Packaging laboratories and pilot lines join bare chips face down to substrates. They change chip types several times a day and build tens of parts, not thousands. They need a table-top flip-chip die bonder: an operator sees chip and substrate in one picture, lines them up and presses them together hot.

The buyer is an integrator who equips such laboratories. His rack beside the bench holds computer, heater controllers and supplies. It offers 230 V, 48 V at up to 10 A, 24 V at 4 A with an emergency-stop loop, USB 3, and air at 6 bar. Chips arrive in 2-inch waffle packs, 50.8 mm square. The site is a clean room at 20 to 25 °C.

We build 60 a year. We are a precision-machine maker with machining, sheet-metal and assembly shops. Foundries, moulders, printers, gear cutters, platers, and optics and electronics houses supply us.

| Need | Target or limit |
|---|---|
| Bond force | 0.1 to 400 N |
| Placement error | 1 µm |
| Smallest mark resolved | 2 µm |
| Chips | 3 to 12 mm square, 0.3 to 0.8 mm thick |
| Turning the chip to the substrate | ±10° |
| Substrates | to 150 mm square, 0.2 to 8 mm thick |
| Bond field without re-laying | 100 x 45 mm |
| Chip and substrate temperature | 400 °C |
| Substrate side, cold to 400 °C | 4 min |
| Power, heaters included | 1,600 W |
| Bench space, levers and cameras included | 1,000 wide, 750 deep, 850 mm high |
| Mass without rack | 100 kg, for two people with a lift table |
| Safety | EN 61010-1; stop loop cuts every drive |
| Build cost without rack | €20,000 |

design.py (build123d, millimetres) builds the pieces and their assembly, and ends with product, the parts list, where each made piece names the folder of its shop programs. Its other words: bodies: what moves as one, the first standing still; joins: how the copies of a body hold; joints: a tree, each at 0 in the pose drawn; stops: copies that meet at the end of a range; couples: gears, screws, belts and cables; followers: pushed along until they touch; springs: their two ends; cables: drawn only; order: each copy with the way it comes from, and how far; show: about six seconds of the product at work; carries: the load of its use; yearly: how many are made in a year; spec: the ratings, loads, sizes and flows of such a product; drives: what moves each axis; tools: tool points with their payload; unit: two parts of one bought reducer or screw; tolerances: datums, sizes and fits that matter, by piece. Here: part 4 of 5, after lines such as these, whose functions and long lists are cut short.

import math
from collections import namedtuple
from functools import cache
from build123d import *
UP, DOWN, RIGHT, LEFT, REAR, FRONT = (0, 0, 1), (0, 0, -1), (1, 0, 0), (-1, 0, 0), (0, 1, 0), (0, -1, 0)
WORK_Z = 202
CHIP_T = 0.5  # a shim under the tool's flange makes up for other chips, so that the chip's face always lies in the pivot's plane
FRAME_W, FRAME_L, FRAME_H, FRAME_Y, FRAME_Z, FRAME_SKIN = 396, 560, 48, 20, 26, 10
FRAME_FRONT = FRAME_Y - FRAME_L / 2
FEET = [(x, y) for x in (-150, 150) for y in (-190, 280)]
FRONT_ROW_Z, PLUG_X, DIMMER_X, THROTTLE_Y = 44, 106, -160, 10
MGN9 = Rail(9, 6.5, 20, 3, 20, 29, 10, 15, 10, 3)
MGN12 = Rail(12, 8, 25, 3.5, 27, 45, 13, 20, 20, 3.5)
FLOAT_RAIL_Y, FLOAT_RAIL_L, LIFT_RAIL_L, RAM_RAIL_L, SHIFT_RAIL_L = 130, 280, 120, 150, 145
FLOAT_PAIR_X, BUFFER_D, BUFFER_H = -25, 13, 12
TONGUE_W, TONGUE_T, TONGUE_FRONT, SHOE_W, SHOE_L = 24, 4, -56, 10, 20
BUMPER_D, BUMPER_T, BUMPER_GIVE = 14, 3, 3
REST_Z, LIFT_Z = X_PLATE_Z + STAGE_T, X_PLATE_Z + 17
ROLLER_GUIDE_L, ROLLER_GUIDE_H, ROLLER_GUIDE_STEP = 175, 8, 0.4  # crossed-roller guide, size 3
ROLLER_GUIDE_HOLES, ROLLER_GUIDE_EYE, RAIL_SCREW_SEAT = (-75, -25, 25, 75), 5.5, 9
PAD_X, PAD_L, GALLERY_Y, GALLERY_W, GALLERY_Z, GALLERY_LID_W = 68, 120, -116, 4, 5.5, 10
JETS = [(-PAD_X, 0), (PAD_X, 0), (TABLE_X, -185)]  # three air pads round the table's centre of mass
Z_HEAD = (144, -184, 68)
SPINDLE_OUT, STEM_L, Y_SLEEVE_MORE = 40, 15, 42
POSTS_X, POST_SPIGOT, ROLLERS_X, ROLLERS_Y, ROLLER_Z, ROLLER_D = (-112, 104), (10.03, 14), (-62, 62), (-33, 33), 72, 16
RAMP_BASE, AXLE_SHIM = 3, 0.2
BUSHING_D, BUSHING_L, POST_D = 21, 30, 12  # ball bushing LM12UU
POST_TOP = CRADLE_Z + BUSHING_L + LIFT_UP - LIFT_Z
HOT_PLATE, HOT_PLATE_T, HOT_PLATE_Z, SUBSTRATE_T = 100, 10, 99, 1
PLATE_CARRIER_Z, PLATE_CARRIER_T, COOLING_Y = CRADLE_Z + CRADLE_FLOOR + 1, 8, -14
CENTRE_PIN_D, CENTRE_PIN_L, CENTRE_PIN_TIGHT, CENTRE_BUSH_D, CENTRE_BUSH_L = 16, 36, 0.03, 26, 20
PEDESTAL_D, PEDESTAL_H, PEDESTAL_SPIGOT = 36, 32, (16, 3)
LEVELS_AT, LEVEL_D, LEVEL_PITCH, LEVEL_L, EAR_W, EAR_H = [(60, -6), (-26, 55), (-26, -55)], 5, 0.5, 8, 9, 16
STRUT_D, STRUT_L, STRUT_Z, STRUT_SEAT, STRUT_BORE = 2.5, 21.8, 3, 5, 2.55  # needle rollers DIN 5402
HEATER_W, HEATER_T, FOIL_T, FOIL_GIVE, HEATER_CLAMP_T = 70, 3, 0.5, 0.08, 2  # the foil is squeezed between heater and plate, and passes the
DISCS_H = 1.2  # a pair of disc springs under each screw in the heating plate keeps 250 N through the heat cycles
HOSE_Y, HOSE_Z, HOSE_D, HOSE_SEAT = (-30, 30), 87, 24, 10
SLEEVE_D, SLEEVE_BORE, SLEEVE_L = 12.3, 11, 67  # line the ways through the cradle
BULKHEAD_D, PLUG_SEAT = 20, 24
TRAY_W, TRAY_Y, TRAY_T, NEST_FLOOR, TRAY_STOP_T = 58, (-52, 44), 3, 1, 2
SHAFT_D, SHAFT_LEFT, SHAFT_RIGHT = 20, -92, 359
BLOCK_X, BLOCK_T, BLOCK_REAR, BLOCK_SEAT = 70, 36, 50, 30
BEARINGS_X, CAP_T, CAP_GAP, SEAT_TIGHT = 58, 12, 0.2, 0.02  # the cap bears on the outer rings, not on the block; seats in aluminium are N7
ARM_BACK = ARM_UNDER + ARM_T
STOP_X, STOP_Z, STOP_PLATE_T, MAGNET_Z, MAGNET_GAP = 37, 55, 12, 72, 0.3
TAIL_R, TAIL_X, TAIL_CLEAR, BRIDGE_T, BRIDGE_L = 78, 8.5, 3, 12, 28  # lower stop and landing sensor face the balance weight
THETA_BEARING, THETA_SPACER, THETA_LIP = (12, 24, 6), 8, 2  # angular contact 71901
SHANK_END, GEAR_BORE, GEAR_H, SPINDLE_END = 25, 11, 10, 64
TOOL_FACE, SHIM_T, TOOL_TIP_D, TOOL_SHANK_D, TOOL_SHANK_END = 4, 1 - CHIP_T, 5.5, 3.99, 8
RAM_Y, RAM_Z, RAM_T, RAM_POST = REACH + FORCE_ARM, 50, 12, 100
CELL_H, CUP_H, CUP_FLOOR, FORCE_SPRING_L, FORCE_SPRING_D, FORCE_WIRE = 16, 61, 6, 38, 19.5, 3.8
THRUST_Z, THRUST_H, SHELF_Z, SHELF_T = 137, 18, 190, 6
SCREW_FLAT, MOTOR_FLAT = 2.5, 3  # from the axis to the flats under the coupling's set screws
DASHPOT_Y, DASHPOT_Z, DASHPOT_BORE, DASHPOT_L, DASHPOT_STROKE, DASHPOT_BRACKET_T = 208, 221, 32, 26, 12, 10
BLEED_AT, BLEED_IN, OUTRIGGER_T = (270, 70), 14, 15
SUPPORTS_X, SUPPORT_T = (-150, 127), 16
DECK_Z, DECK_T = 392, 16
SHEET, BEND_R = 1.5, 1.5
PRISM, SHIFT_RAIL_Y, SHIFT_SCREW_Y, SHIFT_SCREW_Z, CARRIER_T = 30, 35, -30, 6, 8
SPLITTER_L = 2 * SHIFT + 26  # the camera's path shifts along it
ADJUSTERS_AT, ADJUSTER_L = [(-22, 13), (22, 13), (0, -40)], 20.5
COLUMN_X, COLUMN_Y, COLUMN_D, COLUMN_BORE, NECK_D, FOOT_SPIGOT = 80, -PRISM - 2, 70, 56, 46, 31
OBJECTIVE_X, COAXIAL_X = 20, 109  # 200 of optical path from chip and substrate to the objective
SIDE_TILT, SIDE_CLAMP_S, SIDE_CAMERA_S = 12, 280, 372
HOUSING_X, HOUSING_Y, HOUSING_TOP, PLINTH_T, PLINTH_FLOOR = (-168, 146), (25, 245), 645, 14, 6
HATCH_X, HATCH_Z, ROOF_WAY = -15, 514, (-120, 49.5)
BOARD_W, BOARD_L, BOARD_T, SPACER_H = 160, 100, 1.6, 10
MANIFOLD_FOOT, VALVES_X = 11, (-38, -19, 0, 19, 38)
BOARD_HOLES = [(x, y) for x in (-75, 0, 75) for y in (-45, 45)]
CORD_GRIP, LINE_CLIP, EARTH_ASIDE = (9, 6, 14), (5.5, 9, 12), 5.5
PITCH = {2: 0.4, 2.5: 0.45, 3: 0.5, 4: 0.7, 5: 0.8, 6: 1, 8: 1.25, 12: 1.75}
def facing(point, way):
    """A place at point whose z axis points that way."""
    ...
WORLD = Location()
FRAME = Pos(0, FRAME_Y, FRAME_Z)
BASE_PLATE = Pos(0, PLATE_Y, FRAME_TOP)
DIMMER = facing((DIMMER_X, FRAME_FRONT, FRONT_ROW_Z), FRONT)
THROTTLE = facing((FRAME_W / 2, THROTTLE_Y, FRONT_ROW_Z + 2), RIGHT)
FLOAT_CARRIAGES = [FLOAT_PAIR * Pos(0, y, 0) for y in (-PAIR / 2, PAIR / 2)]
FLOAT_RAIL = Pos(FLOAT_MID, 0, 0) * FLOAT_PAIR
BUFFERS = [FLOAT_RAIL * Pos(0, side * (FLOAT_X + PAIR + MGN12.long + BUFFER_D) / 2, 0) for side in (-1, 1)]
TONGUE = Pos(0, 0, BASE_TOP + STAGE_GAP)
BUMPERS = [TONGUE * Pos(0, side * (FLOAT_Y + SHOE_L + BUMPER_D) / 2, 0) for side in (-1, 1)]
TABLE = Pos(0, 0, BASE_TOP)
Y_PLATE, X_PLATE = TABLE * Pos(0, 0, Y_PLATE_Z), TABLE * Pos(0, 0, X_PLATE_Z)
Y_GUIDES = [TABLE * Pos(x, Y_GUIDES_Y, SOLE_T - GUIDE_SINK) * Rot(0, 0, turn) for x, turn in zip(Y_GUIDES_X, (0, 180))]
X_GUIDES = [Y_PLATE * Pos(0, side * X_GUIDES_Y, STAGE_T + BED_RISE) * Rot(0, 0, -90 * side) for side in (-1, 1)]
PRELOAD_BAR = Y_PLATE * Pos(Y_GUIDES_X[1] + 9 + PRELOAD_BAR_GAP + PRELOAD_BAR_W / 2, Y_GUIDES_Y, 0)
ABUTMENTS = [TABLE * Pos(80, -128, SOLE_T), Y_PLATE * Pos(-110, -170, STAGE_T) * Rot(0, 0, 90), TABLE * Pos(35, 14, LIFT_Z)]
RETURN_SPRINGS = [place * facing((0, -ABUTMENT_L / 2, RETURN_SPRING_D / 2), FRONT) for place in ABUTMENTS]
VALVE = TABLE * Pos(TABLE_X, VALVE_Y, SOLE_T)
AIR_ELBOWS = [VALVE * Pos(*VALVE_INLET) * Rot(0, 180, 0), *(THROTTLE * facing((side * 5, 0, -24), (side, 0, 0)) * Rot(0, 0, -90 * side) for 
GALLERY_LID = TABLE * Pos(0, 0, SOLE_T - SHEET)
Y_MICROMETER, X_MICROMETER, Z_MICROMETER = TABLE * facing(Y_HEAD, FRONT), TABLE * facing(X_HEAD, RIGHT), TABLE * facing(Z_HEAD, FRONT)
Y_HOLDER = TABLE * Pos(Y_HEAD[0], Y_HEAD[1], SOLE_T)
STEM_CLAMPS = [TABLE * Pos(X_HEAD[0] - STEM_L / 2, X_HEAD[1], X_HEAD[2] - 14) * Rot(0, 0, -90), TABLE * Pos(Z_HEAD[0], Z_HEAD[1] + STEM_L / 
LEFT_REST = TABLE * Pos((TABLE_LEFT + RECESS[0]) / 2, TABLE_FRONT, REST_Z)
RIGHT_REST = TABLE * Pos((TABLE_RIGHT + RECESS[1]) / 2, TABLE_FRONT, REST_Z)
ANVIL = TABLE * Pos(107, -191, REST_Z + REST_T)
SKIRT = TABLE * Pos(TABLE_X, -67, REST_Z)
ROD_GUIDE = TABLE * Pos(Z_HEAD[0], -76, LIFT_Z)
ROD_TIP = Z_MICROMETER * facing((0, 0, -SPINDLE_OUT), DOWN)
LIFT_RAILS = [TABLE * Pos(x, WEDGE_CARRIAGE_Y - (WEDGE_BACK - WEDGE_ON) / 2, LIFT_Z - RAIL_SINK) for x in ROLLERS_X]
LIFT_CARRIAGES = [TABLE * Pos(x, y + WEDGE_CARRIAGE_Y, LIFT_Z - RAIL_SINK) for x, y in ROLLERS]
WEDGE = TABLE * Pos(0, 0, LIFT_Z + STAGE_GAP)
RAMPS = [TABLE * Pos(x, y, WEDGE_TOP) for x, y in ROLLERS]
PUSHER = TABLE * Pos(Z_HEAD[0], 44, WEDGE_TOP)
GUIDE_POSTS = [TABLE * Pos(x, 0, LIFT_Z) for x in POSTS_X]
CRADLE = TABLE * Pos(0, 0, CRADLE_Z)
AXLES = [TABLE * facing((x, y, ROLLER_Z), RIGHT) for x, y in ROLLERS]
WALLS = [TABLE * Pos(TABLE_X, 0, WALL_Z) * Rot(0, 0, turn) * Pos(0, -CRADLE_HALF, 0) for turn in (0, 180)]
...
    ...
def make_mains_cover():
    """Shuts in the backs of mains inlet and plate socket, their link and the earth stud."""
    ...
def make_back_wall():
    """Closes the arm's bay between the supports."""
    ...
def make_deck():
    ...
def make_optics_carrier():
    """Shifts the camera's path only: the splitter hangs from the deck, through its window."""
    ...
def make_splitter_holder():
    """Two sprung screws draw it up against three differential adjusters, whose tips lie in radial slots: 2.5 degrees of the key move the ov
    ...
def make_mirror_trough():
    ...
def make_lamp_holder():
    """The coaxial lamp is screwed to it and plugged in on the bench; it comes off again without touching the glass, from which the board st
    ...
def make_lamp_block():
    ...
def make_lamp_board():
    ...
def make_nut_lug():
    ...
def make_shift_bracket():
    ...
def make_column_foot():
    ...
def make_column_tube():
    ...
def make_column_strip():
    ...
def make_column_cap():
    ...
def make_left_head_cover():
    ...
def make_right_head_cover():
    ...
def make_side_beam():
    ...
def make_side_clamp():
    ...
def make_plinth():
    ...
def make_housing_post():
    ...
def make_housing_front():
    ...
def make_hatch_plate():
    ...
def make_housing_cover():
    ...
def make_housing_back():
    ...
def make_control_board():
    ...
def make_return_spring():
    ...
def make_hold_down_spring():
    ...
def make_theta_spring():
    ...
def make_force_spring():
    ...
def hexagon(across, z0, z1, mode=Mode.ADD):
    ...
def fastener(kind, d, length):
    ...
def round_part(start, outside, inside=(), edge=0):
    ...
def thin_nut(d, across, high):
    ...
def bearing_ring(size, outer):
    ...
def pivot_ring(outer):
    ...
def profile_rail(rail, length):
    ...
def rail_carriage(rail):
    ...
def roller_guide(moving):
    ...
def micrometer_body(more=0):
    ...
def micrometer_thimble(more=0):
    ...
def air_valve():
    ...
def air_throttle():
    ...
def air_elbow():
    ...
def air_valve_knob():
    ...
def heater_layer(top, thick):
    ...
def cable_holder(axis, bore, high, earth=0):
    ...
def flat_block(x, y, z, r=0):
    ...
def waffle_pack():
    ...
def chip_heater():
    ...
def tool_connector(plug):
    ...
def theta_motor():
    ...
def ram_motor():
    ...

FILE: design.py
def shaft_with_flat(start, steps, flat, length):
    """A stepped shaft with a flat over that length of its far end."""
    end = start + sum(long for _, long in steps)
    with BuildPart() as shaft:
        turned(start, steps, edge=0)
        pocket((flat, 2 * flat), about(4 * flat), (end - length, end))
    return shaft.part


def shift_motor():
    with BuildPart() as motor:
        pad(about(28.2), about(28.2), (-48, 0), 2)  # NEMA 11
        barrel(22, 0, 2)
        drill(5.05, -20, 2)
        drill(2.5, -9, 0, local(SHIFT_MOTOR, "shift motor"))
    return motor.part


def shift_nut():
    with BuildPart() as nut:
        turned(-3, [(22, 3), (8, 10)], [(5.05, 13)], 0)
        tap(NUT_LUG, "shift nut", through=3)
    return nut.part


def ball_nut():
    with BuildPart() as nut:
        turned(-10, [(40, 10), (24, 30)], [(12.05, 40)], 0)  # SFU1204
        for side in (-1, 1):
            pocket(about(40), (side * 15, side * 20), (-10, 0))
        clear(RAM, "ball nut")
    return nut.part


def coupling():
    with BuildPart() as part:
        turned(0, [(20, 24)], [(6, 10), (8, 14)], 0)
        tap(COUPLING, "coupling", through=7)
    return part.part


def splitter(long):
    with BuildPart() as cube:
        Box(long, PRISM, PRISM)
    return cube.part


def objective():
    with BuildPart() as cell:
        Box(8, PRISM, PRISM)
        for side in (-1, 1):
            hole((4 * side, 0, 0), (side, 0, 0), PRISM - 2, 1)
    return cell.part


def fold_mirror():
    with BuildPart() as mirror_prism:
        half = PRISM / 2
        prism(outline([(-half, -half), (half, -half), (-half, half)]), "Z", about(PRISM))
    return mirror_prism.part


def zoom_ring():
    with BuildPart() as band:
        turned(56.05, [(41, 4), (39, 14), (42, 12), (40, 4), (42, 13.9)], [(32.1, 47.9)], 0.4)
        for turn in range(0, 360, 15):
            pocket((20.3, 22), about(2), (90, 104), at=Rot(0, 0, turn))  # grip
        for turn in range(-210, 31, 20):
            pocket((20.8, 22), about(0.6), (78, 82), at=Rot(0, 0, turn))  # scale
    return band.part


def side_lens():
    with BuildPart() as lens:
        turned(158, [(54, 6), (52, 31), (46, 22), (48, 10), (45, 14), (47, 27), (46, 36), (38, 50), (32, 18), (25.4, 4)], [(40, 4)], 0.5)
        barrel(7, 20, 30, [Rot(0, 0, -35) * facing((0, 0, s), RIGHT) for s in (208, 222, 246)])  # thumb screws of focus, zoom and iris
    return lens.part


def camera():
    with BuildPart() as body:
        turned(0, [(28, 9)], [(25.4, 6)], 0)  # C-mount
        pad(about(29), about(29), (9, 47), 1.5)
        pocket(about(12), about(5), (39, 47))
    return body.part


def camera_plug(angled):
    with BuildPart() as plug:
        pad(about(12), about(5), (-8, 0))
        pad(about(20 if angled else 13), about(13), (0, 22 if angled else 14), 2)
        if angled:
            barrel(11, 0, 24, [facing((0, 0, 15), LEFT)])
    return plug.part


def clamp_lever():
    with BuildPart() as lever:
        turned(-35, [(6, 35), (14, 22)], edge=0.6)
        pad(about(9), (-62, 0), (13, 21), 4, at=Rot(0, 0, -35))
    return lever.part


def swivel_fitting():
    with BuildPart() as fitting:
        turned(-4, [(5, 4), (9, 11)], [(2.5, 11)], 0)
        barrel(7, 3, 10, [facing((0, 0, 7), RIGHT)])
    return fitting.part


def valve_manifold():
    with BuildPart() as manifold:
        pad(about(120), about(34), (0, MANIFOLD_FOOT))
        for x in VALVES_X:
            pad(about(16, x), about(30), (MANIFOLD_FOOT, 48), 1)
        clear(MANIFOLD, "manifold")
    return manifold.part


def ring_terminal():
    with BuildPart() as terminal:
        barrel(9, 0, 0.8)
        pad(about(4), (0, 16), (0, 0.8))
        pad(about(4), (8, 16), (0, 4), 1.5, "Y")
        drill(4.3, 0, 0.8)
    return terminal.part


def panel_socket():
    return round_part(-18, ((16, 18), (22, 9)), ((0, 20), (13, 7)), 0.5)


def bulkhead():
    return round_part(-28, ((BULKHEAD_D, 28), (28, 4), (22, 10)), (), 0.5)


def hose_plug():
    return round_part(4, ((28, 40),), ((22.05, 10), (0, PLUG_SEAT - 14), (HOSE_D + 0.1, 44 - PLUG_SEAT)), 0.5)


def dashpot(moving):
    piston, wall, rod, port = 8, 2, 17, 4
    if moving:
        return round_part(-rod, ((6, 2), (3, rod + wall - 2), (DASHPOT_BORE - 0.05, piston)), (), 0.5)
    way = DASHPOT_L + DASHPOT_BRACKET_T - wall - piston - DASHPOT_STROKE - port
    return round_part(0, ((DASHPOT_BORE + 2 * wall, DASHPOT_L), (10, DASHPOT_BRACKET_T)), ((3.1, wall), (DASHPOT_BORE, piston + DASHPOT_STROKE), (1.4, way), (3, port)))


def bleed_valve():
    with BuildPart() as valve:
        turned(-BLEED_IN, [(10, BLEED_IN), (16, 3), (8, 2), (18, 14)], [(3, 4)])
        for turn in range(0, 360, 36):
            pocket((8.7, 9), about(0.5), (5, 10), at=Rot(0, 0, turn))
    return valve.part


def levelling_screw():
    with BuildPart() as screw:
        turned(0, [(LEVEL_D, LEVEL_L)], edge=0.4)
        hexagon(2.5, LEVEL_L - 3, LEVEL_L, Mode.SUBTRACT)
    return screw.part


def adjuster():
    with BuildPart() as screw:
        turned(0, [(3, 3), (6, ADJUSTER_L - 3)], edge=0.3)
        hexagon(2, ADJUSTER_L - 3, ADJUSTER_L, Mode.SUBTRACT)
    return screw.part


def fasteners(kind, d, length):
    return [place * fastener(kind, d, length) for f in FASTENINGS.values() if f[:3] == (kind, d, length) for place in f.places]


if __name__ == "__main__":
    abutment, stem_clamp, ramp, guide_post, wall, stub = make_abutment(), make_stem_clamp(), make_ramp(), make_guide_post(), make_table_wall(), make_hose_stub()
    return_spring, collar, stop_plate, support, lamp_block = make_return_spring(), make_shaft_collar(), make_stop_plate(), make_head_support(), make_lamp_block()
    lamp_board, housing_post, camera_body, axle, blade = make_lamp_board(), make_housing_post(), camera(), make_roller_axle(), make_flexure_blade()
    hold_down, leveller = make_hold_down_spring(), levelling_screw()
    rollers = [place * Pos(0, 0, -2.5) for place in AXLES]
    assembly = Compound(children=[
        FRAME * make_base_frame(),  # Base frame-1
        BASE_PLATE * make_base_plate(),  # Base plate-1
        *[Pos(x, y, 0) * round_part(0, ((40, 10), (12, 40)), (), 1) for x, y in FEET],  # Foot
        *[Pos(x, y, FRAME_Z - 6) * thin_nut(12, 18, 6) for x, y in FEET],  # Foot nut
        *[facing((x, FRAME_FRONT, FRONT_ROW_Z), FRONT) * round_part(-8, ((10.5, 8), (14, 2)), (), 0.6) for x in (-PLUG_X, PLUG_X)],  # Blanking plug
        DIMMER * make_dimmer_panel(),  # Dimmer panel-1
        DIMMER * round_part(-12, ((24, 12), (10, 8)), ((0, 6), (6.05, 14))),  # Dimmer-1
        DIMMER * round_part(-6, ((6, 27),)),  # Dimmer shaft-1
        DIMMER * Pos(0, 0, 2) * thin_nut(10, 16, 5),  # Dimmer nut-1
        DIMMER * make_dimmer_knob(),  # Dimmer knob-1
        THROTTLE * air_throttle(),  # Air throttle-1
        *[place * air_elbow() for place in AIR_ELBOWS + BLEED_ELBOWS],  # Air elbow

        FLOAT_RAIL * profile_rail(MGN12, FLOAT_RAIL_L),  # Float rail-1
        *[place * rail_carriage(MGN12) for place in FLOAT_CARRIAGES],  # Float carriage
        *[place * round_part(0, ((BUFFER_D, BUFFER_H),), ((4.7, BUFFER_H),)) for place in BUFFERS],  # Buffer
        TONGUE * make_tongue(),  # Tongue-1
        *[place * round_part((TONGUE_T - BUMPER_T) / 2, ((BUMPER_D, BUMPER_T),)) for place in BUMPERS],  # Bumper
        TABLE * make_shoe(),  # Shoe-1
        TABLE * make_sole(),  # Sole-1
        *[TABLE * Pos(x, y, GALLERY_Z) * round_part(-4, ((3, 4),), ((0.5, 4),)) for x, y in JETS],  # Air jet
        GALLERY_LID * make_gallery_lid(),  # Gallery lid-1
        VALVE * air_valve(),  # Air valve-1
        VALVE * air_valve_knob(),  # Air valve knob-1
        *[place * roller_guide(False) for place in Y_GUIDES + X_GUIDES],  # Fixed guide rail
        *[place * roller_guide(True) for place in Y_GUIDES + X_GUIDES],  # Moving guide rail
        *[place * abutment for place in ABUTMENTS],  # Abutment
        *[place * return_spring for place in RETURN_SPRINGS],  # Return spring
        Y_PLATE * make_y_plate(),  # Y plate-1
        PRELOAD_BAR * make_preload_bar(),  # Preload bar-1
        Y_HOLDER * make_y_holder(),  # Y holder-1
        Y_MICROMETER * micrometer_body(Y_SLEEVE_MORE),  # Long micrometer-1
        Y_MICROMETER * micrometer_thimble(Y_SLEEVE_MORE),  # Long thimble-1
        X_PLATE * make_x_plate(),  # X plate-1
        *[place * stem_clamp for place in STEM_CLAMPS],  # Stem clamp
        *[place * micrometer_body() for place in (X_MICROMETER, Z_MICROMETER)],  # Micrometer
        *[place * micrometer_thimble() for place in (X_MICROMETER, Z_MICROMETER)],  # Thimble
        LEFT_REST * make_left_hand_rest(),  # Left hand rest-1
        RIGHT_REST * make_right_hand_rest(),  # Right hand rest-1
        ANVIL * make_anvil_block(),  # Anvil block-1
        SKIRT * make_skirt(),  # Skirt-1
        ROD_GUIDE * make_rod_guide(),  # Rod guide-1
        ROD_GUIDE * facing((0, -16, Z_HEAD[2] - LIFT_Z), FRONT) * make_rod_bush(),  # Rod bush-1
        ROD_TIP * make_rod_tip(),  # Rod tip-1
        ROD_TIP * Pos(0, 0, 6) * make_push_rod(),  # Push rod-1
        *[place * profile_rail(MGN9, LIFT_RAIL_L) for place in LIFT_RAILS],  # Lift rail
        *[place * rail_carriage(MGN9) for place in LIFT_CARRIAGES],  # Lift carriage
        WEDGE * make_wedge_slide(),  # Wedge slide-1
        *[place * ramp for place in RAMPS],  # Ramp
        PUSHER * make_pusher(),  # Pusher-1
        *[place * guide_post for place in GUIDE_POSTS],  # Guide post
        GUIDE_POSTS[1] * Pos(0, 0, POST_TOP) * make_stop_washer(),  # Stop washer-1
        PEDESTAL * make_centre_pedestal(),  # Centre pedestal-1
        PEDESTAL * round_part(PEDESTAL_H - CENTRE_BUSH_L, ((CENTRE_BUSH_D, CENTRE_BUSH_L),), ((CENTRE_PIN_D, CENTRE_BUSH_L),), 0.5),  # Centre bush-1
        CRADLE * make_cradle(),  # Cradle-1
        CRADLE * Pos(POSTS_X[0], 0, 0) * round_part(0, ((BUSHING_D, BUSHING_L),), ((POST_D + 0.03, BUSHING_L),), 0.5),  # Ball bushing-1
        CRADLE * Pos(POSTS_X[1], 0, 0) * make_slot_bush(),  # Slot bush-1
        *[place * axle for place in AXLES],  # Roller axle
        *[place * bearing_ring((8, ROLLER_D, 5), False) for place in rollers],  # Roller inner ring
        *[place * bearing_ring((8, ROLLER_D, 5), True) for place in rollers],  # Roller outer ring
        *[place * wall for place in WALLS],  # Table wall
        *[place * stub for place in STUBS],  # Hose stub
        *[place * round_part(HOSE_SEAT - SLEEVE_L, ((SLEEVE_D, SLEEVE_L),), ((SLEEVE_BORE, SLEEVE_L),)) for place in STUBS],  # Cradle sleeve
        *[place * round_part(0, ((STRUT_D, STRUT_L),)) for place in STRUTS],  # Strut
        *[place * hold_down for place in HOLD_DOWNS],  # Hold-down spring
        PLATE_CARRIER * make_plate_carrier(),  # Plate carrier-1
        PLATE_CARRIER * round_part(PLATE_CARRIER_T - CENTRE_PIN_L, ((CENTRE_PIN_D, CENTRE_PIN_L),), (), 0.5),  # Centre pin-1
        *[place * leveller for place in LEVELS],  # Levelling screw
        SHIELD * make_heat_shield(),  # Heat shield-1
        *[place * blade for place in BLADES],  # Flexure blade
        HOT * make_heating_plate(),  # Heating plate-1
        HOT * heater_layer(FOIL_GIVE / 2, FOIL_T),  # Heater gasket-1
        HOT * heater_layer(FOIL_GIVE - FOIL_T, HEATER_T),  # Plate heater-1
        HEATER_CLAMP * make_heater_clamp(),  # Heater clamp-1
        *[place * round_part(-4, ((5, 4), (7, 3), (3.5, 8)), ((2, 15),)) for place in [*NIPPLES, COOLING_NIPPLE]],  # Vacuum nipple
        THERMOCOUPLE * round_part(-5, ((4, 5), (7, 4), (3, 6))),  # Thermocouple-1
        SURROUND * make_surround(),  # Surround-1
        TRAY * make_tray_holder(),  # Tray holder-1
        TRAY_STOP * make_tray_stop(),  # Tray stop-1
        TRAY * Pos(0, 0, NEST_FLOOR) * waffle_pack(),  # Waffle pack-1
        HOT * Pos(0, 0, HOT_PLATE_T) * flat_block(50, 50, SUBSTRATE_T),  # Substrate-1
        Pos(0, 0, WORK_Z) * flat_block(5, 5, CHIP_T),  # Chip-1
        LEFT_BLOCK * make_fixed_block(),  # Fixed block-1
        RIGHT_BLOCK * make_floating_block(),  # Floating block-1
        *[place * pivot_ring(False) for place in PIVOT_BEARINGS],  # Pivot inner ring
        *[place * pivot_ring(True) for place in PIVOT_BEARINGS],  # Pivot outer ring
        SHAFT * make_pivot_shaft(),  # Pivot shaft-1
        SHAFT * make_arm_hub(),  # Arm hub-1
        CAP * Pos(0, 0, -CAP_GAP) * round_part(-6, ((26.5, 1), (32, 5)), ((SHAFT_D, 6),)),  # Shaft nut-1
        CAP * make_bearing_cap(),  # Bearing cap-1
        *[place * collar for place in COLLARS],  # Shaft collar
        *[place * stop_plate for place in STOP_PLATES],  # Stop plate
        STOP_BRIDGE * make_stop_bridge(),  # Stop bridge-1
        *[place * round_part(0, ((5, 3), (8, 37)), (), 0.6) for place in (STOP_SCREW, LOWER_STOP)],  # Stop screw
        *[place * round_part(0, ((10, 30),), (), 0.5) for place in MAGNETS],  # Holding magnet
        *[place * round_part(0, ((8, 46),), (), 0.4) for place in [SENSORS[0], *SENSORS[2:]]],  # Sensor
        SENSORS[1] * round_part(0, ((8, 46),), (), 0.4),  # Landing sensor-1
        *[place * thin_nut(8, 13, 4) for place in LOCK_NUTS],  # Lock nut
        ARM * make_arm(),  # Arm-1
        *[place * cable_holder(*LINE_CLIP) for place in LINE_CLIPS],  # Line clip
        TOOL_SOCKET * tool_connector(False),  # Tool socket-1
        TOOL_SOCKET * tool_connector(True),  # Tool plug-1
        BALANCE * make_balance_weight(),  # Balance weight-1
        TOOL_SLIDE * make_tool_slide(),  # Tool slide-1
        *[place * bearing_ring(THETA_BEARING, False) for place in THETA_BEARINGS],  # Theta inner ring
        *[place * bearing_ring(THETA_BEARING, True) for place in THETA_BEARINGS],  # Theta outer ring
        THETA_SPACERS * round_part(0, ((15, THETA_SPACER),), ((12.05, THETA_SPACER),)),  # Inner spacer-1
        THETA_SPACERS * round_part(0, ((23.9, THETA_SPACER),), ((20, THETA_SPACER),)),  # Outer spacer-1
        TOOL * make_theta_spindle(),  # Theta spindle-1
        THETA_GEAR * make_theta_gear(),  # Theta gear-1
        TOOL * Pos(0, 0, THETA_NUT_Z) * thin_nut(10, 16, 5),  # Theta nut-1
        *[place * round_part(-3.5, ((2, 3.5), (3, 1.5), (2, 2), (3, 1))) for place in ANCHORS],  # Spring anchor
        THETA_SPRING * make_theta_spring(),  # Theta spring-1
        THETA_MOUNT * make_theta_mount(),  # Theta mount-1
        THETA_MOTOR * theta_motor(),  # Theta motor-1
        THETA_MOTOR * round_part(-10, ((3, 24),)),  # Theta motor shaft-1
        PINION * make_theta_pinion(),  # Theta pinion-1
        TOOL * Pos(0, 0, SPINDLE_END) * swivel_fitting(),  # Vacuum elbow-1
        TOOL * chip_heater(),  # Chip heater-1
        TOOL * round_part(11, ((8, SHANK_END - 11),), ((4, SHANK_END - 11),)),  # Heater shank-1
        TOOL * make_pick_up_tool(),  # Pick-up tool-1
        TOOL_CATCH * round_part(0, ((1.5, 0.4), (3, 10))),  # Tool catch-1
        TOOL * round_part(TOOL_FACE - SHIM_T, ((15, SHIM_T),), ((4.1, SHIM_T),)),  # Tool shim-1
        LEVER_HUB * make_lever_hub(),  # Lever hub-1
        BAR * make_lever_bar(),  # Lever bar-1
        SLIDER * make_sliding_weight(),  # Sliding weight-1
        THUMB_SCREW * round_part(0, ((5, 10), (22, 6)), (), 0.6),  # Thumb screw-1
        CRANK * make_crank(),  # Crank-1
        COUNTERWEIGHT * make_counterweight(),  # Counterweight-1
        FORCE_PLATE * make_force_plate(),  # Force plate-1
        OUTRIGGER * make_outrigger_housing(),  # Outrigger housing-1
        OUTRIGGER * pivot_ring(False),  # Outrigger inner ring-1
        OUTRIGGER * pivot_ring(True),  # Outrigger outer ring-1
        FORCE_LEVER * make_force_lever(),  # Force lever-1
        RAM_RAIL * profile_rail(MGN12, RAM_RAIL_L),  # Ram rail-1
        *[place * rail_carriage(MGN12) for place in RAM_CARRIAGES],  # Ram carriage
        RAM * make_ram(),  # Ram-1
        RAM * ball_nut(),  # Ball nut-1
        RAM * shaft_with_flat(-12, [(12, THRUST_Z + 16 - RAM_Z), (8, 21), (6, 10)], SCREW_FLAT, 9),  # Ball screw-1
        LOAD_CELL * round_part(0, ((20, CELL_H),), ((6, 7), (0, 2), (6, 7))),  # Load cell-1
        CUP * make_spring_cup(),  # Spring cup-1
        CUP * Pos(0, 0, CUP_FLOOR) * make_force_spring(),  # Force spring-1
        PLUNGER * make_plunger(),  # Plunger-1
        THRUST_BLOCK * make_thrust_block(),  # Thrust block-1
        *[place * bearing_ring((8, 22, 7), False) for place in THRUST_BEARINGS],  # Thrust inner ring
        *[place * bearing_ring((8, 22, 7), True) for place in THRUST_BEARINGS],  # Thrust outer ring
        THRUST_BLOCK * Pos(0, 0, THRUST_H) * round_part(0, ((12, 1), (15, 5)), ((8, 6),)),  # Thrust nut-1
        COUPLING * coupling(),  # Coupling-1
        MOTOR_SHELF * make_motor_shelf(),  # Motor shelf-1
        RAM_MOTOR * ram_motor(),  # Ram motor-1
        RAM_MOTOR * shaft_with_flat(-15, [(8, 36)], MOTOR_FLAT, 15),  # Ram motor shaft-1
        DASHPOT_BRACKET * make_dashpot_bracket(),  # Dashpot bracket-1
        DASHPOT * dashpot(False),  # Dashpot-1
        DASHPOT * dashpot(True),  # Dashpot piston-1
        TUB * make_force_tub(),  # Force tub-1
        BLEED * bleed_valve(),  # Bleed valve-1
        BLEED * Pos(0, 0, -SHEET - 5) * thin_nut(10, 16, 5),  # Bleed nut-1
        HOOD_STRIP * make_hood_strip(),  # Hood strip-1
        HOOD * make_force_hood(),  # Force hood-1
        *[place * support for place in SUPPORTS],  # Head support
        BULKHEADS[0] * bulkhead(),  # Plate socket-1
        BULKHEADS[0] * hose_plug(),  # Plate plug-1
        BULKHEADS[1] * bulkhead(),  # Tube coupling-1
        BULKHEADS[1] * hose_plug(),  # Tube plug-1
        BULKHEADS[2] * bulkhead(),  # Mains inlet-1
        *[place * Pos(0, 0, -SUPPORT_T - 10) * thin_nut(BULKHEAD_D, 30, 10) for place in BULKHEADS],  # Bulkhead nut
        MAINS_COVER * make_mains_cover(),  # Mains cover-1
        BACK_WALL * make_back_wall(),  # Back wall-1
        DECK * make_deck(),  # Deck-1
        SHIFT_RAIL * profile_rail(MGN12, SHIFT_RAIL_L),  # Shift rail-1
        *[place * rail_carriage(MGN12) for place in SHIFT_CARRIAGES],  # Shift carriage
        SHIFT_MOTOR * make_shift_bracket(),  # Shift bracket-1
        SHIFT_MOTOR * shift_motor(),  # Shift motor-1
        SHIFT_MOTOR * round_part(-20, ((5, 92),)),  # Shift screw-1
        NUT_LUG * shift_nut(),  # Shift nut-1
        NUT_LUG * make_nut_lug(),  # Nut lug-1
        CARRIER * make_optics_carrier(),  # Optics carrier-1
        HOLDER * make_splitter_holder(),  # Splitter holder-1
        *[place * adjuster() for place in ADJUSTERS],  # Adjuster
        SPLITTER * splitter(SPLITTER_L),  # Beam splitter-1
        HOLDER * round_part(0.5, ((6, 16),)),  # Target laser-1
        TROUGH * make_mirror_trough(),  # Mirror trough-1
        LAMP_HOLDER * make_lamp_holder(),  # Lamp holder-1
        MIRROR * fold_mirror(),  # Fold mirror-1
        LAMP_SPLITTER * splitter(PRISM),  # Lamp splitter-1
        SPLITTER * Pos(OBJECTIVE_X, COLUMN_Y, 0) * objective(),  # Objective-1
        *[place * lamp_block for place in LAMP_BLOCKS],  # Lamp block
        *[place * lamp_board for place in [*LAMPS, COAXIAL_LAMP]],  # Lamp board
        COLUMN_FOOT * make_column_foot(),  # Column foot-1
        COLUMN_TUBE * make_column_tube(),  # Column tube-1
        COLUMN_STRIP * make_column_strip(),  # Column strip-1
        COLUMN_CAP * make_column_cap(),  # Column cap-1
        ZOOM * round_part(0, ((35.95, 30), (32, 74), (35, 6), (27, 18), (30, 42), (27, 72), (30, 4), (28, 3), (30, 29), (25.4, 4)), (), 0.4),  # Zoom lens-1
        ZOOM * round_part(30.05, ((38, 25.9),), ((32.1, 25.9),), 0.4),  # Focus ring-1
        ZOOM * zoom_ring(),  # Zoom ring-1
        *[place * camera_body for place in CAMERAS],  # Camera
        CAMERAS[0] * Pos(0, 0, 47) * camera_plug(True),  # Angled plug-1
        CAMERAS[1] * Pos(0, 0, 47) * camera_plug(False),  # Straight plug-1
        LEFT_COVER * make_left_head_cover(),  # Left head cover-1
        RIGHT_COVER * make_right_head_cover(),  # Right head cover-1
        SIDE_BEAM * make_side_beam(),  # Side beam-1
        CLAMP_LEVER * clamp_lever(),  # Clamp lever-1
        SIDE_CLAMP * make_side_clamp(),  # Side clamp-1
        SIDE * side_lens(),  # Side lens-1
        PLINTH * make_plinth(),  # Plinth-1
        *[place * housing_post for place in HOUSING_POSTS],  # Housing post
        *[BOARD * Pos(x, y, -SPACER_H) * round_part(0, ((6, SPACER_H),), ((3.2, SPACER_H),)) for x, y in BOARD_HOLES],  # Board spacer
        BOARD * make_control_board(),  # Control board-1
        MANIFOLD * valve_manifold(),  # Valve manifold-1
        *[place * Pos(0, 0, 0.5) * ring_terminal() for place in EARTHS],  # Earth terminal
        PLATE_GRIP * cable_holder(*CORD_GRIP, EARTH_ASIDE),  # Cord grip-1
        HOUSING_FRONT * make_housing_front(),  # Housing front-1
        HATCH * make_hatch_plate(),  # Hatch plate-1
        HOUSING_COVER * make_housing_cover(),  # Housing cover-1

        Pos(*ROOF_WAY, HOUSING_TOP) * round_part(-3, ((13, 1.5), (10, 1.5), (13, 1.5)), ((6, 4.5),)),  # Grommet-1
        HOUSING_BACK * make_housing_back(),  # Housing back-1
        *[SOCKETS[k] * panel_socket() for k in (0, 4, 5)],  # USB socket
        SOCKETS[1] * panel_socket(),  # Heater socket-1
        SOCKETS[2] * panel_socket(),  # Supply socket-1
        SOCKETS[3] * panel_socket(),  # Air inlet-1
        SOCKETS[6] * panel_socket(),  # Thermocouple socket-1
        *[place * Pos(0, 0, -8 - SHEET) * thin_nut(16, 24, 8) for place in SOCKETS],  # Socket nut
        *fasteners("cap", 2, 6),  # Cap screw M2x6
        *fasteners("cap", 2.5, 8),  # Cap screw M2.5x8
        *fasteners("cap", 2.5, 10),  # Cap screw M2.5x10
        *fasteners("cap", 3, 6),  # Cap screw M3x6
        *fasteners("cap", 3, 8),  # Cap screw M3x8
        *fasteners("cap", 3, 10),  # Cap screw M3x10
        *fasteners("cap", 3, 12),  # Cap screw M3x12
        *fasteners("cap", 3, 16),  # Cap screw M3x16
        *fasteners("cap", 3, 20),  # Cap screw M3x20
        *fasteners("cap", 3, 30),  # Cap screw M3x30
        *fasteners("cap", 3, 40),  # Cap screw M3x40
        *fasteners("cap", 4, 6),  # Cap screw M4x6
        *fasteners("cap", 4, 8),  # Cap screw M4x8
        *fasteners("cap", 4, 10),  # Cap screw M4x10
        *fasteners("cap", 4, 12),  # Cap screw M4x12
        *fasteners("cap", 4, 16),  # Cap screw M4x16
        *fasteners("cap", 4, 20),  # Cap screw M4x20
        *fasteners("cap", 4, 25),  # Cap screw M4x25
        *fasteners("cap", 4, 30),  # Cap screw M4x30
        *fasteners("cap", 5, 10),  # Cap screw M5x10
        *fasteners("cap", 5, 16),  # Cap screw M5x16
        *fasteners("cap", 5, 20),  # Cap screw M5x20
        *fasteners("cap", 5, 30),  # Cap screw M5x30
        *fasteners("cap", 5, 35),  # Cap screw M5x35
        *fasteners("cap", 6, 12),  # Cap screw M6x12
        *fasteners("cap", 6, 20),  # Cap screw M6x20
        *fasteners("cap", 6, 25),  # Cap screw M6x25
        *fasteners("cap", 6, 30),  # Cap screw M6x30
        *fasteners("cap", 8, 20),  # Cap screw M8x20
        *fasteners("cap", 8, 25),  # Cap screw M8x25
        *fasteners("cap", 8, 30),  # Cap screw M8x30
        *fasteners("cap", 8, 70),  # Cap screw M8x70
        *fasteners("button", 2.5, 6),  # Button screw M2.5x6
        *fasteners("button", 3, 5),  # Button screw M3x5
        *fasteners("button", 3, 8),  # Button screw M3x8
        *fasteners("button", 3, 10),  # Button screw M3x10
        *fasteners("button", 4, 8),  # Button screw M4x8
        *fasteners("button", 4, 10),  # Button screw M4x10
        *fasteners("sunk", 3, 10),  # Countersunk screw M3x10
        *fasteners("set", 2, 3),  # Set screw M2x3
        *fasteners("set", 3, 4),  # Set screw M3x4
        *fasteners("set", 3, 6),  # Set screw M3x6
        *fasteners("set", 3, 8),  # Set screw M3x8
        *fasteners("set", 3, 10),  # Set screw M3x10
        *fasteners("set", 4, 6),  # Set screw M4x6
        *fasteners("set", 5, 6),  # Set screw M5x6
        *fasteners("set", 6, 10),  # Set screw M6x10
        *fasteners("dowel", 2.5, 14),  # Dowel 2.5x14
        *fasteners("dowel", 3, 6),  # Dowel 3x6
        *fasteners("dowel", 4, 16),  # Dowel 4x16
        *fasteners("dowel", 4, 28),  # Dowel 4x28
        *fasteners("dowel", 5, 8),  # Dowel 5x8
        *fasteners("dowel", 5, 20),  # Dowel 5x20
        *fasteners("dowel", 6, 10),  # Dowel 6x10
        *fasteners("dowel", 6, 20),  # Dowel 6x20
        *fasteners("dowel", 8, 35),  # Dowel 8x35
        *fasteners("dowel", 8, 40),  # Dowel 8x40
        *fasteners("dowel", 10, 35),  # Dowel 10x35
        *fasteners("washer", 5, 1),  # Washer M5
        *fasteners("wave", 4, 0.5),  # Wave washer M4
        *fasteners("disc", 3, DISCS_H),  # Disc spring M3
        *fasteners("disc", 4, DISCS_H),  # Disc spring M4
        *fasteners("shim", 3, AXLE_SHIM),  # Shim M3
        *fasteners("wide", 3, 0.8),  # Wide washer M3
        *fasteners("toothed", 4, 0.5),  # Toothed washer M4
    ])

# ---------------------------------------------------------------- the product

KINDS = {"cap": ("Cap screw M{d}x{length}", "ISO4762 M{d}x{length}"), "button": ("Button screw M{d}x{length}", "ISO7380 M{d}x{length}"),
         "sunk": ("Countersunk screw M{d}x{length}", "ISO10642 M{d}x{length}"), "set": ("Set screw M{d}x{length}", "ISO4026 M{d}x{length}"),
         "dowel": ("Dowel {d}x{length}", "ISO2338 {d}x{length}"), "washer": ("Washer M{d}", "ISO7089 M{d}"), "wave": ("Wave washer M{d}", "DIN137 M{d}"),
         "wide": ("Wide washer M{d}", "large washer ISO 7093, size {d}"), "toothed": ("Toothed washer M{d}", "toothed lock washer DIN 6798 A, size {d}"),
         "disc": ("Disc spring M{d}", "Inconel 718 disc springs {disc}"), "shim": ("Shim M{d}", "shim washer for M{d}, from a set of 0.15 to 0.25 in steps of 0.005")}
DISCS = {3: "8 x 3.2 x 0.5, a pair in series, 1.4 free", 4: "10 x 4.2 x 0.5, a pair in series, 1.5 free"}
# These screws clamp less than their diameter, and are bought with a locking patch to DIN 267-28; the hot screws have disc springs, the earth screws toothed washers
PATCHED = [("cap", 3, 6), ("cap", 4, 10), ("cap", 5, 16), ("button", 2.5, 6), ("button", 3, 5), ("button", 3, 8), ("button", 4, 8), ("button", 4, 10)]
NAMED, STANDARD, counted = {}, {}, {}
for name, f in FASTENINGS.items():
    piece, standard = (text.format(d=f.d, length=f.length, disc=DISCS.get(f.d)) for text in KINDS[f.kind])
    first = counted.get(piece, 0)
    counted[piece] = first + len(f.places)
    NAMED[name] = [f"{piece}-{first + k + 1}" for k in range(len(f.places))]
    STANDARD[piece] = {"bought": standard + " with thread lock patch" * (f[:3] in PATCHED), "finish": "stainless steel" if f.kind != "button" else "blackened steel"}


def xyz(vector):
    return [round(v, 3) + 0.0 for v in vector]


def spot(place, *point):
    return xyz((place * Pos(*point)).position if point else place.position)


def axis_of(place):
    return xyz(Plane(place).z_dir)


def copies(piece, *numbers):
    return [f"{piece}-{k}" for k in numbers]


def ones(*pieces):
    return [f"{piece}-1" for piece in pieces]


def made(name, material, finish, **more):
    return {name: {"folder": name.lower().replace(" ", "_").replace("-", "_"), "material": material, "finish": finish, **more}}


def bought(names, what, finish, grams, material="steel", threads=None, **more):
    """One bought unit: names, finish, grams and material of each of its parts, with the threads by name."""
    names, grams = (names, grams) if isinstance(names, tuple) else ((names,), (grams,))
    finishes, materials = (one if isinstance(one, tuple) else (one,) * len(names) for one in (finish, material))
    return {name: {"bought": what, "finish": f, "material": m, "grams": g, **({"threads": threads[name]} if name in (threads or {}) else {}), **more}
            for name, f, m, g in zip(names, finishes, materials, grams)}


def thread(male, d, z0, z1, pitch=None, place=WORLD):
    return [{"male": male, "d": d, "pitch": pitch or PITCH[d], "from": spot(place, 0, 0, z0), "to": spot(place, 0, 0, z1)}]


def tapped(d, places, z0, z1):
    return [t for place in places for t in thread(False, d, z0, z1, place=place)]


def carriage_threads(rail):
    return tapped(3, [Pos(*p) for p in carriage_holes(rail, 0)], 0, -rail.tapped)


ALU, SHEET_ALU, STAINLESS, STEEL = "aluminium 6061-T6", "aluminium 5052-H32", "stainless steel 303", "steel C45"
NICKEL, SATIN, BLACK, GREY = "#bdb2a2 nickel", "#8f877c nickel", "#1b1c1f anodised aluminium", "#33373a paint"
BRIGHT, PLAIN, DARK_PLASTIC, CHROME = "stainless steel", "aluminium", "black plastic", "#d9d9d6 paint"

PIECES = {}
for group, material, finish in (
        (("Base frame",), ALU, SATIN), (("Base plate", "Tongue"), STEEL, SATIN),
        (("Sole", "Y plate", "X plate", "Y holder", "Stem clamp", "Left hand rest", "Right hand rest", "Skirt", "Table wall", "Cradle"), ALU, NICKEL),
        (("Abutment", "Wedge slide", "Force plate", "Outrigger housing", "Ram", "Thrust block", "Motor shelf", "Dashpot bracket", "Housing post", "Hose stub"), ALU, PLAIN),
        (("Dimmer panel", "Dimmer knob", "Anvil block", "Rod guide", "Pusher", "Tray holder", "Bearing cap", "Theta mount", "Crank",
          "Head support", "Deck", "Optics carrier", "Mirror trough", "Lamp holder", "Lamp block", "Nut lug", "Shift bracket", "Column foot", "Column tube",
          "Column strip", "Column cap", "Side beam", "Side clamp"), ALU, BLACK),
        (("Lever bar",), "aluminium 7075-T6", BLACK),
        (("Fixed block", "Floating block", "Stop plate", "Stop bridge", "Arm", "Tool slide", "Balance weight", "Lever hub", "Sliding weight", "Force lever", "Ramp", "Splitter holder", "Preload bar"), STEEL, "blackened steel"),
        (("Guide post",), STEEL, "steel"), (("Plate carrier",), STEEL, "nickel"), (("Flexure blade",), "stainless spring steel 301", BRIGHT), (("Mains cover",), "PC V0", DARK_PLASTIC),
        (("Pivot shaft",), "alloy steel 42CrMo4", "steel"),
        (("Arm hub", "Roller axle", "Centre pedestal", "Shaft collar", "Theta spindle", "Theta pinion", "Rod tip", "Spring cup"), STAINLESS, BRIGHT),
        (("Plunger", "Pick-up tool"), "stainless steel 420", BRIGHT), (("Counterweight",), "free-cutting steel 11SMnPb30", "#cfc4b2 nickel"),
        (("Heater clamp", "Heat shield", "Tray stop", "Surround", "Stop washer", "Gallery lid"), "stainless steel 304", BRIGHT), (("Heating plate",), "copper CuCr1Zr", "nickel"),
        (("Push rod", "Theta gear"), "brass C360", "brass"), (("Shoe", "Rod bush", "Slot bush"), "phosphor bronze", "bronze"),
        (("Force tub", "Force hood", "Left head cover", "Right head cover", "Housing front", "Housing back", "Back wall"), SHEET_ALU, GREY),
        (("Hatch plate", "Hood strip"), ALU, GREY), (("Housing cover",), SHEET_ALU, "white paint"), (("Plinth",), ALU, "#1c74a8 anodised aluminium"),
        (("Return spring", "Hold-down spring", "Theta spring", "Force spring"), "spring steel", "steel"), (("Control board", "Lamp board"), "FR4", "green")):
    for name in group:
        PIECES |= made(name, material, finish)
STOP_PLATE_AT = BLOCK_REAR - ARM_BACK
for name, threads in {
        "Stop plate": [t for d, place, gap in ((8, SENSORS[0], 1), (10, MAGNETS[1], MAGNET_GAP))
                       for t in thread(False, d, STOP_PLATE_AT - gap, STOP_PLATE_AT - gap + STOP_PLATE_T, 1, STOP_PLATES[1].inverse() * place)],
        "Force plate": [t for place in SENSORS[2:4] for t in thread(False, 8, place.position.X - FORCE_FACE, place.position.X - FRAME_W / 2, 1, FORCE_PLATE.inverse() * place)],
        "Shift bracket": thread(False, 8, 11, 19, 1, SHIFT_MOTOR.inverse() * SENSORS[4]),
        "Pivot shaft": thread(True, SHAFT_D, SHAFT_LEFT, SHAFT_LEFT + 10, 1),
        "Plate carrier": [t for x, y in LEVELS_AT for t in thread(False, LEVEL_D, EAR_H, EAR_H - LEVEL_L, LEVEL_PITCH, Pos(x, y))],
        "Stop bridge": [t for nut in LOCK_NUTS[-2:] for t in thread(False, 8, -BRIDGE_T, 0, 1, STOP_BRIDGE.inverse() * nut)],
        "Theta spindle": thread(True, 10, THETA_NUT_Z, SPINDLE_END, 0.75),
        "Dashpot bracket": thread(False, 10, 0, DASHPOT_BRACKET_T, 1),
        "Deck": [t for x, y in ADJUSTERS_AT for t in thread(False, 6, 0, DECK_T, 0.5, Pos(x, y))]}.items():
    PIECES[name]["threads"] = threads

MICROMETER = "micrometer head 0-25 mm, 0.5 mm a turn, vernier 0.001, 400 N thrust, stem 10"

for unit in (
        bought("Foot", "levelling foot M12 x 40 with rubber pad", BRIGHT, 115, threads={"Foot": thread(True, 12, 10, 50)}),
        bought("Blanking plug", "ribbed silicone plug for a hole of 10", "white plastic", 1, "silicone"),
        bought("Air jet", "restrictor screw M3 x 4, orifice 0.5", "brass", 0.2, "brass", {"Air jet": thread(True, 3, -4, 0)}),
        bought(("Dimmer", "Dimmer shaft"), "potentiometer 10k, bush M10 x 0.75", BRIGHT, (18, 5), threads={"Dimmer": thread(True, 10, 0, 8, 0.75)}),
        bought("Air throttle", "needle valve M12 with knob, two ports M3", CHROME, 70, "brass", {"Air throttle": thread(True, 12, -15, 0) + tapped(3, [THROTTLE.inverse() * place for place in AIR_ELBOWS[1:]], 0, -4)}),
        bought("Air elbow", "swivel barb elbow M3 with gasket, for 4 mm tube", "nickel", 1, "brass", {"Air elbow": thread(True, 3, -3, 0)}),
        bought(("Air valve", "Air valve knob"), "3/2-way slide valve with detent, inlet M3, outlet with O-ring", (DARK_PLASTIC, "#d8261c plastic"), (30, 6), "aluminium",
               {"Air valve": tapped(3, [VALVE.inverse() * AIR_ELBOWS[0]], 0, -4)}),
        bought(("Float rail", "Float carriage"), "linear guide MGN12H, rail 280, two carriages", "steel", (182, 54), threads={"Float carriage": carriage_threads(MGN12)}),
        bought("Buffer", "rubber buffer sleeve 13 x 5 x 12, 40 Shore A", "black rubber", 1.6, "rubber"),  # stops the table from 0.2 m/s within 1.5, with 370 N
        bought("Bumper", "rubber bumper disc 14 x 3, 90 Shore A", "black rubber", 0.6, "rubber"),  # stops it within 3, with 200 N
        bought(("Lift rail", "Lift carriage"), "linear guide MGN9C, preloaded, rail 120, two carriages", "steel", (46, 16), threads={"Lift carriage": carriage_threads(MGN9)}),
        bought(("Ram rail", "Ram carriage"), "linear guide MGN12H, rail 150, two carriages", "steel", (98, 54), threads={"Ram carriage": carriage_threads(MGN12)}),
        bought(("Shift rail", "Shift carriage"), "linear guide MGN12H, rail 145, two carriages", "steel", (94, 54), threads={"Shift carriage": carriage_threads(MGN12)}),
        bought(("Fixed guide rail", "Moving guide rail"), "crossed-roller linear guide VR3-175", "steel", (80, 88),
               threads={"Moving guide rail": tapped(4, [Pos(-ROLLER_GUIDE_EYE, y) for y in ROLLER_GUIDE_HOLES], ROLLER_GUIDE_H + ROLLER_GUIDE_STEP, ROLLER_GUIDE_STEP)}),
        bought(("Micrometer", "Thimble"), MICROMETER, CHROME, (35, 85)),
        bought(("Long micrometer", "Long thimble"), MICROMETER + ", long sleeve", CHROME, (70, 95)),
        bought("Ball bushing", "linear ball bushing LM12UU", "steel", 42),
        bought("Centre pin", "hardened and ground guide pin 16 h3 x 36 for a ball cage", "steel", 56),
        bought("Centre bush", "ball-cage guide bush 16 x 26 x 20, preloaded by 5 microns", "steel", 40),  # its short cage lets the pin tilt by the 1 mrad of levelling
        bought("Strut", "hardened needle roller DIN 5402 2.5 x 21.8", "steel", 0.8),
        bought("Levelling screw", "fine adjusting screw M5 x 0.5 x 8 with a hardened flat tip", BRIGHT, 1, "stainless steel", {"Levelling screw": thread(True, LEVEL_D, 0, LEVEL_L, LEVEL_PITCH)}),
        bought("Plate heater", "ceramic heating plate 230 V 1200 W with thermocouple and thermal cut-out", "white ceramic", 48, "ceramic"),
        bought("Heater gasket", "graphite foil gasket 70 x 70 x 0.5", "dark grey", 2.5, "graphite"),
        bought("Thermocouple", "screw-in thermocouple type K, M4, to 600 C", BRIGHT, 1.8, "stainless steel", {"Thermocouple": thread(True, 4, -5, 0)}),
        bought(("Chip heater", "Heater shank"), "tool heater 48 V 300 W in a head of hardened 420 steel, with zirconia shank, thermocouple and thermal cut-out", (BRIGHT, "#c9c4b8 ceramic"), (24, 3),
               ("stainless steel", "ceramic"), {"Chip heater": tapped(3, [TOOL.inverse() * TOOL_CATCH], 10, 0)}),
        bought("Tool catch", "ball spring plunger M3 x 10 with an Inconel spring, 5 N, to 450 C", BRIGHT, 0.4, "stainless steel", {"Tool catch": thread(True, 3, 0.4, 10.4)}),
        bought("Tool shim", "stainless shim 15 x 4.1 x 0.5, from a set of 0.05 to 1", BRIGHT, 0.6, "stainless steel"),
        bought(("Tool socket", "Tool plug"), "keyed miniature connector, 2 x 60 V 10 A and a thermocouple pair, with mounting lug", DARK_PLASTIC, (4, 3), "PBT-GF30"),
        bought("Vacuum nipple", "stainless tube connector M5", BRIGHT, 2, "stainless steel", {"Vacuum nipple": thread(True, 5, -4, 0)}),
        bought("Vacuum elbow", "swivel elbow fitting M5 for 4 mm tube", "nickel", 6, "brass", {"Vacuum elbow": thread(True, 5, -4, 0)}),
        bought("Waffle pack", "2-inch waffle pack", "#2a2d30 plastic", 10, "PC", prop=True),
        bought("Substrate", "silicon substrate 50 x 50", "#4d5a68 glass", 6, "glass", prop=True),
        bought("Chip", "silicon die 5 x 5", "#7d8794 glass", 0.03, "glass", prop=True),
        # The five pivot bearings take 6 N mm, which is 0.04 N at the tool; the pull of tube and leads is the same at every landing, and is trimmed out
        bought(("Pivot inner ring", "Pivot outer ring"), "angular contact ball bearing 7004 P4, 20 x 42 x 12, oiled, non-contact shields, matched back to back with 40 N of preload", "steel", (22, 45)),
        bought(("Thrust inner ring", "Thrust outer ring"), "angular contact ball bearing 708, 8 x 22 x 7", "steel", (4, 8)),
        bought(("Theta inner ring", "Theta outer ring"), "angular contact ball bearing 71901 P4, 12 x 24 x 6, paired back to back, light preload", "steel", (4, 7)),
        bought("Inner spacer", "inner ring of a matched spacer set for 71901, 8 long", "steel", 4), bought("Outer spacer", "outer ring of a matched spacer set for 71901, 8 long", "steel", 8),
        bought("Spring anchor", "anchor post M2 for a tension spring", BRIGHT, 0.2, "stainless steel", {"Spring anchor": thread(True, 2, -3.5, 0)}),
        bought("Shaft nut", "precision lock nut M20 x 1", "blackened steel", 22, threads={"Shaft nut": thread(False, SHAFT_D, -6, 0, 1)}),
        bought("Thrust nut", "self-locking bearing nut M8 x 1", "blackened steel", 6, threads={"Thrust nut": thread(False, 8, 0, 6, 1)}),
        # The dashpot takes the last 11 degrees, and stops a dropped arm's 1.2 J on its air. Its tip clings to the force lever, which draws it out again as the arm is raised.
        # Its bleed valve is set from outside, to the mark for the weight's place: 1 cm3 a second, at 0.003 to 0.26 bar, lands the tool at 3 mm/s
        bought(("Dashpot", "Dashpot piston"), "air dashpot with graphite piston, bore 32, stroke 12, check valve for a free return, magnetic tip, stud M10 x 1 with port M3", (PLAIN, "dark grey"), (45, 11), "aluminium",
               {"Dashpot": thread(True, 10, DASHPOT_L, DASHPOT_L + DASHPOT_BRACKET_T, 1) + tapped(3, [DASHPOT.inverse() * BLEED_ELBOWS[0]], 0, -4)}),
        bought("Bleed valve", "metering needle valve with a graduated knob, range 1:200, venting, panel thread M10 x 0.75, port M3", DARK_PLASTIC, 30, "brass",
               {"Bleed valve": thread(True, 10, -BLEED_IN, 0, 0.75) + tapped(3, [BLEED.inverse() * BLEED_ELBOWS[1]], 0, -4)}),
        # The two magnets hold the upright arm on its stop with 1.7 N m, which is 3.8 N at the lever's tip
        bought("Holding magnet", "threaded pot magnet M10 x 1 x 30, 12 N across a gap of 0.3", "nickel", 17, threads={"Holding magnet": thread(True, 10, 0, 30, 1)}),
        bought("Stop screw", "hardened adjusting screw M8 x 1 x 40", "steel", 14, threads={"Stop screw": thread(True, 8, 3, 40, 1)}),
        bought("Adjuster", "differential adjusting screw M6 x 0.5, 0.025 mm a turn", BRIGHT, 4, "stainless steel", {"Adjuster": thread(True, 6, 3, ADJUSTER_L, 0.5)}),
        bought("Sensor", "inductive proximity sensor M8 x 1, range 2, 24 V, NPN", "nickel", 12, "brass", {"Sensor": thread(True, 8, 0, 46, 1)}),
        # A millimetre at the tool changes this one's gap by 0.52, so that its hysteresis is 0.1 at the tool
        bought("Landing sensor", "inductive proximity sensor M8 x 1, range 1, hysteresis 0.05, 24 V, NPN", "nickel", 12, "brass", {"Landing sensor": thread(True, 8, 0, 46, 1)}),
        bought("Thumb screw", "knurled thumb screw M5 x 10", BRIGHT, 18, threads={"Thumb screw": thread(True, 5, 0, 10)}),
        bought("Clamp lever", "clamp lever M6 x 35", DARK_PLASTIC, 45, "zinc", {"Clamp lever": thread(True, 6, -35, 0)}),
        bought(("Theta motor", "Theta motor shaft"), "geared stepper motor 16 mm, 64:1, 24 V 0.25 A, with encoder", (BRIGHT, "steel"), (36, 1.1),
               threads={"Theta motor": tapped(2, local(THETA_MOTOR, "theta motor"), -3, -6.6)}),
        bought(("Ram motor", "Ram motor shaft"), "geared stepper motor NEMA 17 x 34, 0.26 N m, 5.18:1, 24 V 1 A, with encoder", ("blackened steel", "steel"), (450, 14),
               threads={"Ram motor": tapped(3, local(RAM_MOTOR, "ram motor"), -SHELF_T, -11)}),
        bought(("Ball nut", "Ball screw"), "ball screw 12 x 4 with flanged nut", "steel", (115, 120), threads={"Ball screw": thread(True, 8, THRUST_Z + THRUST_H - RAM_Z, THRUST_Z + 25 - RAM_Z, 1)}),
        bought("Coupling", "beam coupling 6 to 8, 20 x 24", PLAIN, 16, "aluminium", {"Coupling": tapped(4, local(COUPLING, "coupling"), 1, -6)}),
        bought("Load cell", "in-line load cell 1 kN, M6", BRIGHT, 32, threads={"Load cell": thread(False, 6, 0, 7) + thread(False, 6, CELL_H, CELL_H - 7)}),
        bought(("Shift motor", "Shift screw", "Shift nut"), "stepper motor NEMA 11, 24 V 0.7 A, with encoder and lead screw 5 x 2", ("blackened steel", "steel", "brass"), (130, 14, 9),
               threads={"Shift motor": tapped(2.5, local(SHIFT_MOTOR, "shift motor"), -5, -9), "Shift nut": tapped(2.5, local(NUT_LUG, "shift nut"), -7, -10)}),
        bought("Beam splitter", "beam splitter bar 30 x 30 x 66, 50:50", "clear", 149, "glass"),
        bought("Lamp splitter", "beam splitter cube 30 mm, 70:30", "clear", 68, "glass"),
        bought("Fold mirror", "right-angle mirror prism 30 mm", "chrome", 34, "glass"),
        bought("Objective", "achromat f 200 in a square cell 30 x 30 x 8", "clear", 17, "glass"),  # NA 0.07 resolves 4.8 microns; the edges of two marks are matched to about a tenth of that
        bought("Target laser", "laser module 650 nm 1 mW, 5 V, 6 x 16", "brass", 2, "brass"),
        bought(("Zoom lens", "Zoom ring", "Focus ring"), "zoom lens 12:1 for a parallel beam, with fine focus and C-mount tube", BLACK, (520, 50, 20), "aluminium",
               {"Zoom lens": thread(True, 25.4, 278, 282, 0.794)}),
        bought("Side lens", "side zoom lens 12:1 with C-mount tube", BLACK, 680, "aluminium", {"Side lens": thread(True, 25.4, SIDE_CAMERA_S, SIDE_CAMERA_S + 4, 0.794)}),
        bought("Camera", "USB 3 camera 29 x 29, C-mount", BLACK, 80, "aluminium", {"Camera": thread(False, 25.4, 0, 6, 0.794)}),
        bought("Angled plug", "USB 3 plug, angled", DARK_PLASTIC, 9, "PVC"), bought("Straight plug", "USB 3 plug, straight", "grey plastic", 6, "PVC"),
        bought("Board spacer", "spacer 6 x 3.2 x 10", "white plastic", 0.2, "PA6"),
        bought("Valve manifold", "valve manifold 24 V 4 W with vacuum ejector and five valves", PLAIN, 340, "aluminium"),
        bought("Earth terminal", "nickel ring terminal M4, to 450 C", "nickel", 1, "steel"),
        bought("Cord grip", "steatite cord grip for cables of 6 and 2.5", "white ceramic", 8, "ceramic"), bought("Line clip", "cable clamp 9", DARK_PLASTIC, 1.5, "PA6"),
        bought("Cradle sleeve", f"silicone insulating sleeve for a bore of 12, cut to {SLEEVE_L}", "white rubber", 2, "silicone"),
        bought("Grommet", "split rubber grommet 10 x 6", "black rubber", 0.5, "rubber"),
        *(bought(names, what, "nickel", (60, 55)[:len(names)], "brass", {names[0]: thread(True, BULKHEAD_D, -28, 0, 1.5)}) for names, what in (
            (("Plate socket", "Plate plug"), "circular power connector M20, keyed, 2 pins and a leading earth, 250 V 10 A, plug with an adaptor for corrugated conduit of 24"),
            (("Tube coupling", "Tube plug"), "multiple coupling M20, keyed, four tubes of 4 and two thermocouple pairs, plug with an adaptor for corrugated conduit of 24"),
            (("Mains inlet",), "circular power inlet M20, keyed, 2 pins and a leading earth, 250 V 10 A"))),
        *(bought(name, what, "nickel", 28, "brass", {name: thread(True, 16, -18, 0, 1.5)}) for name, what in (
            ("USB socket", "USB 3 panel socket M16"), ("Heater socket", "circular socket M16, keyed, 2 pins, 48 V 10 A"), ("Thermocouple socket", "circular socket M16, keyed, 6 thermocouple contacts"),
            ("Supply socket", "circular socket M16, keyed, 4 pins, 24 V 4 A"), ("Air inlet", "bulkhead push-in fitting M16 for 6 mm tube")))):
    PIECES |= unit
PIECES |= STANDARD | {name: {"bought": what} for name, what in (
    ("Foot nut", "ISO4035 M12"), ("Dimmer nut", "ISO4035 M10x0.75"), ("Bleed nut", "ISO4035 M10x0.75"), ("Theta nut", "ISO4035 M10x0.75"), ("Lock nut", "ISO4035 M8x1"), ("Socket nut", "ISO4035 M16x1.5"), ("Bulkhead nut", "ISO4035 M20x1.5"),
    ("Roller inner ring", "BEARING 688"), ("Roller outer ring", "BEARING 688"), ("Outrigger inner ring", "BEARING 6004"), ("Outrigger outer ring", "BEARING 6004"))}

FOUR = 1, 2, 3, 4
BODIES = {
    "frame": ones("Base frame"),
    "dimmer": ones("Dimmer shaft", "Dimmer knob"),
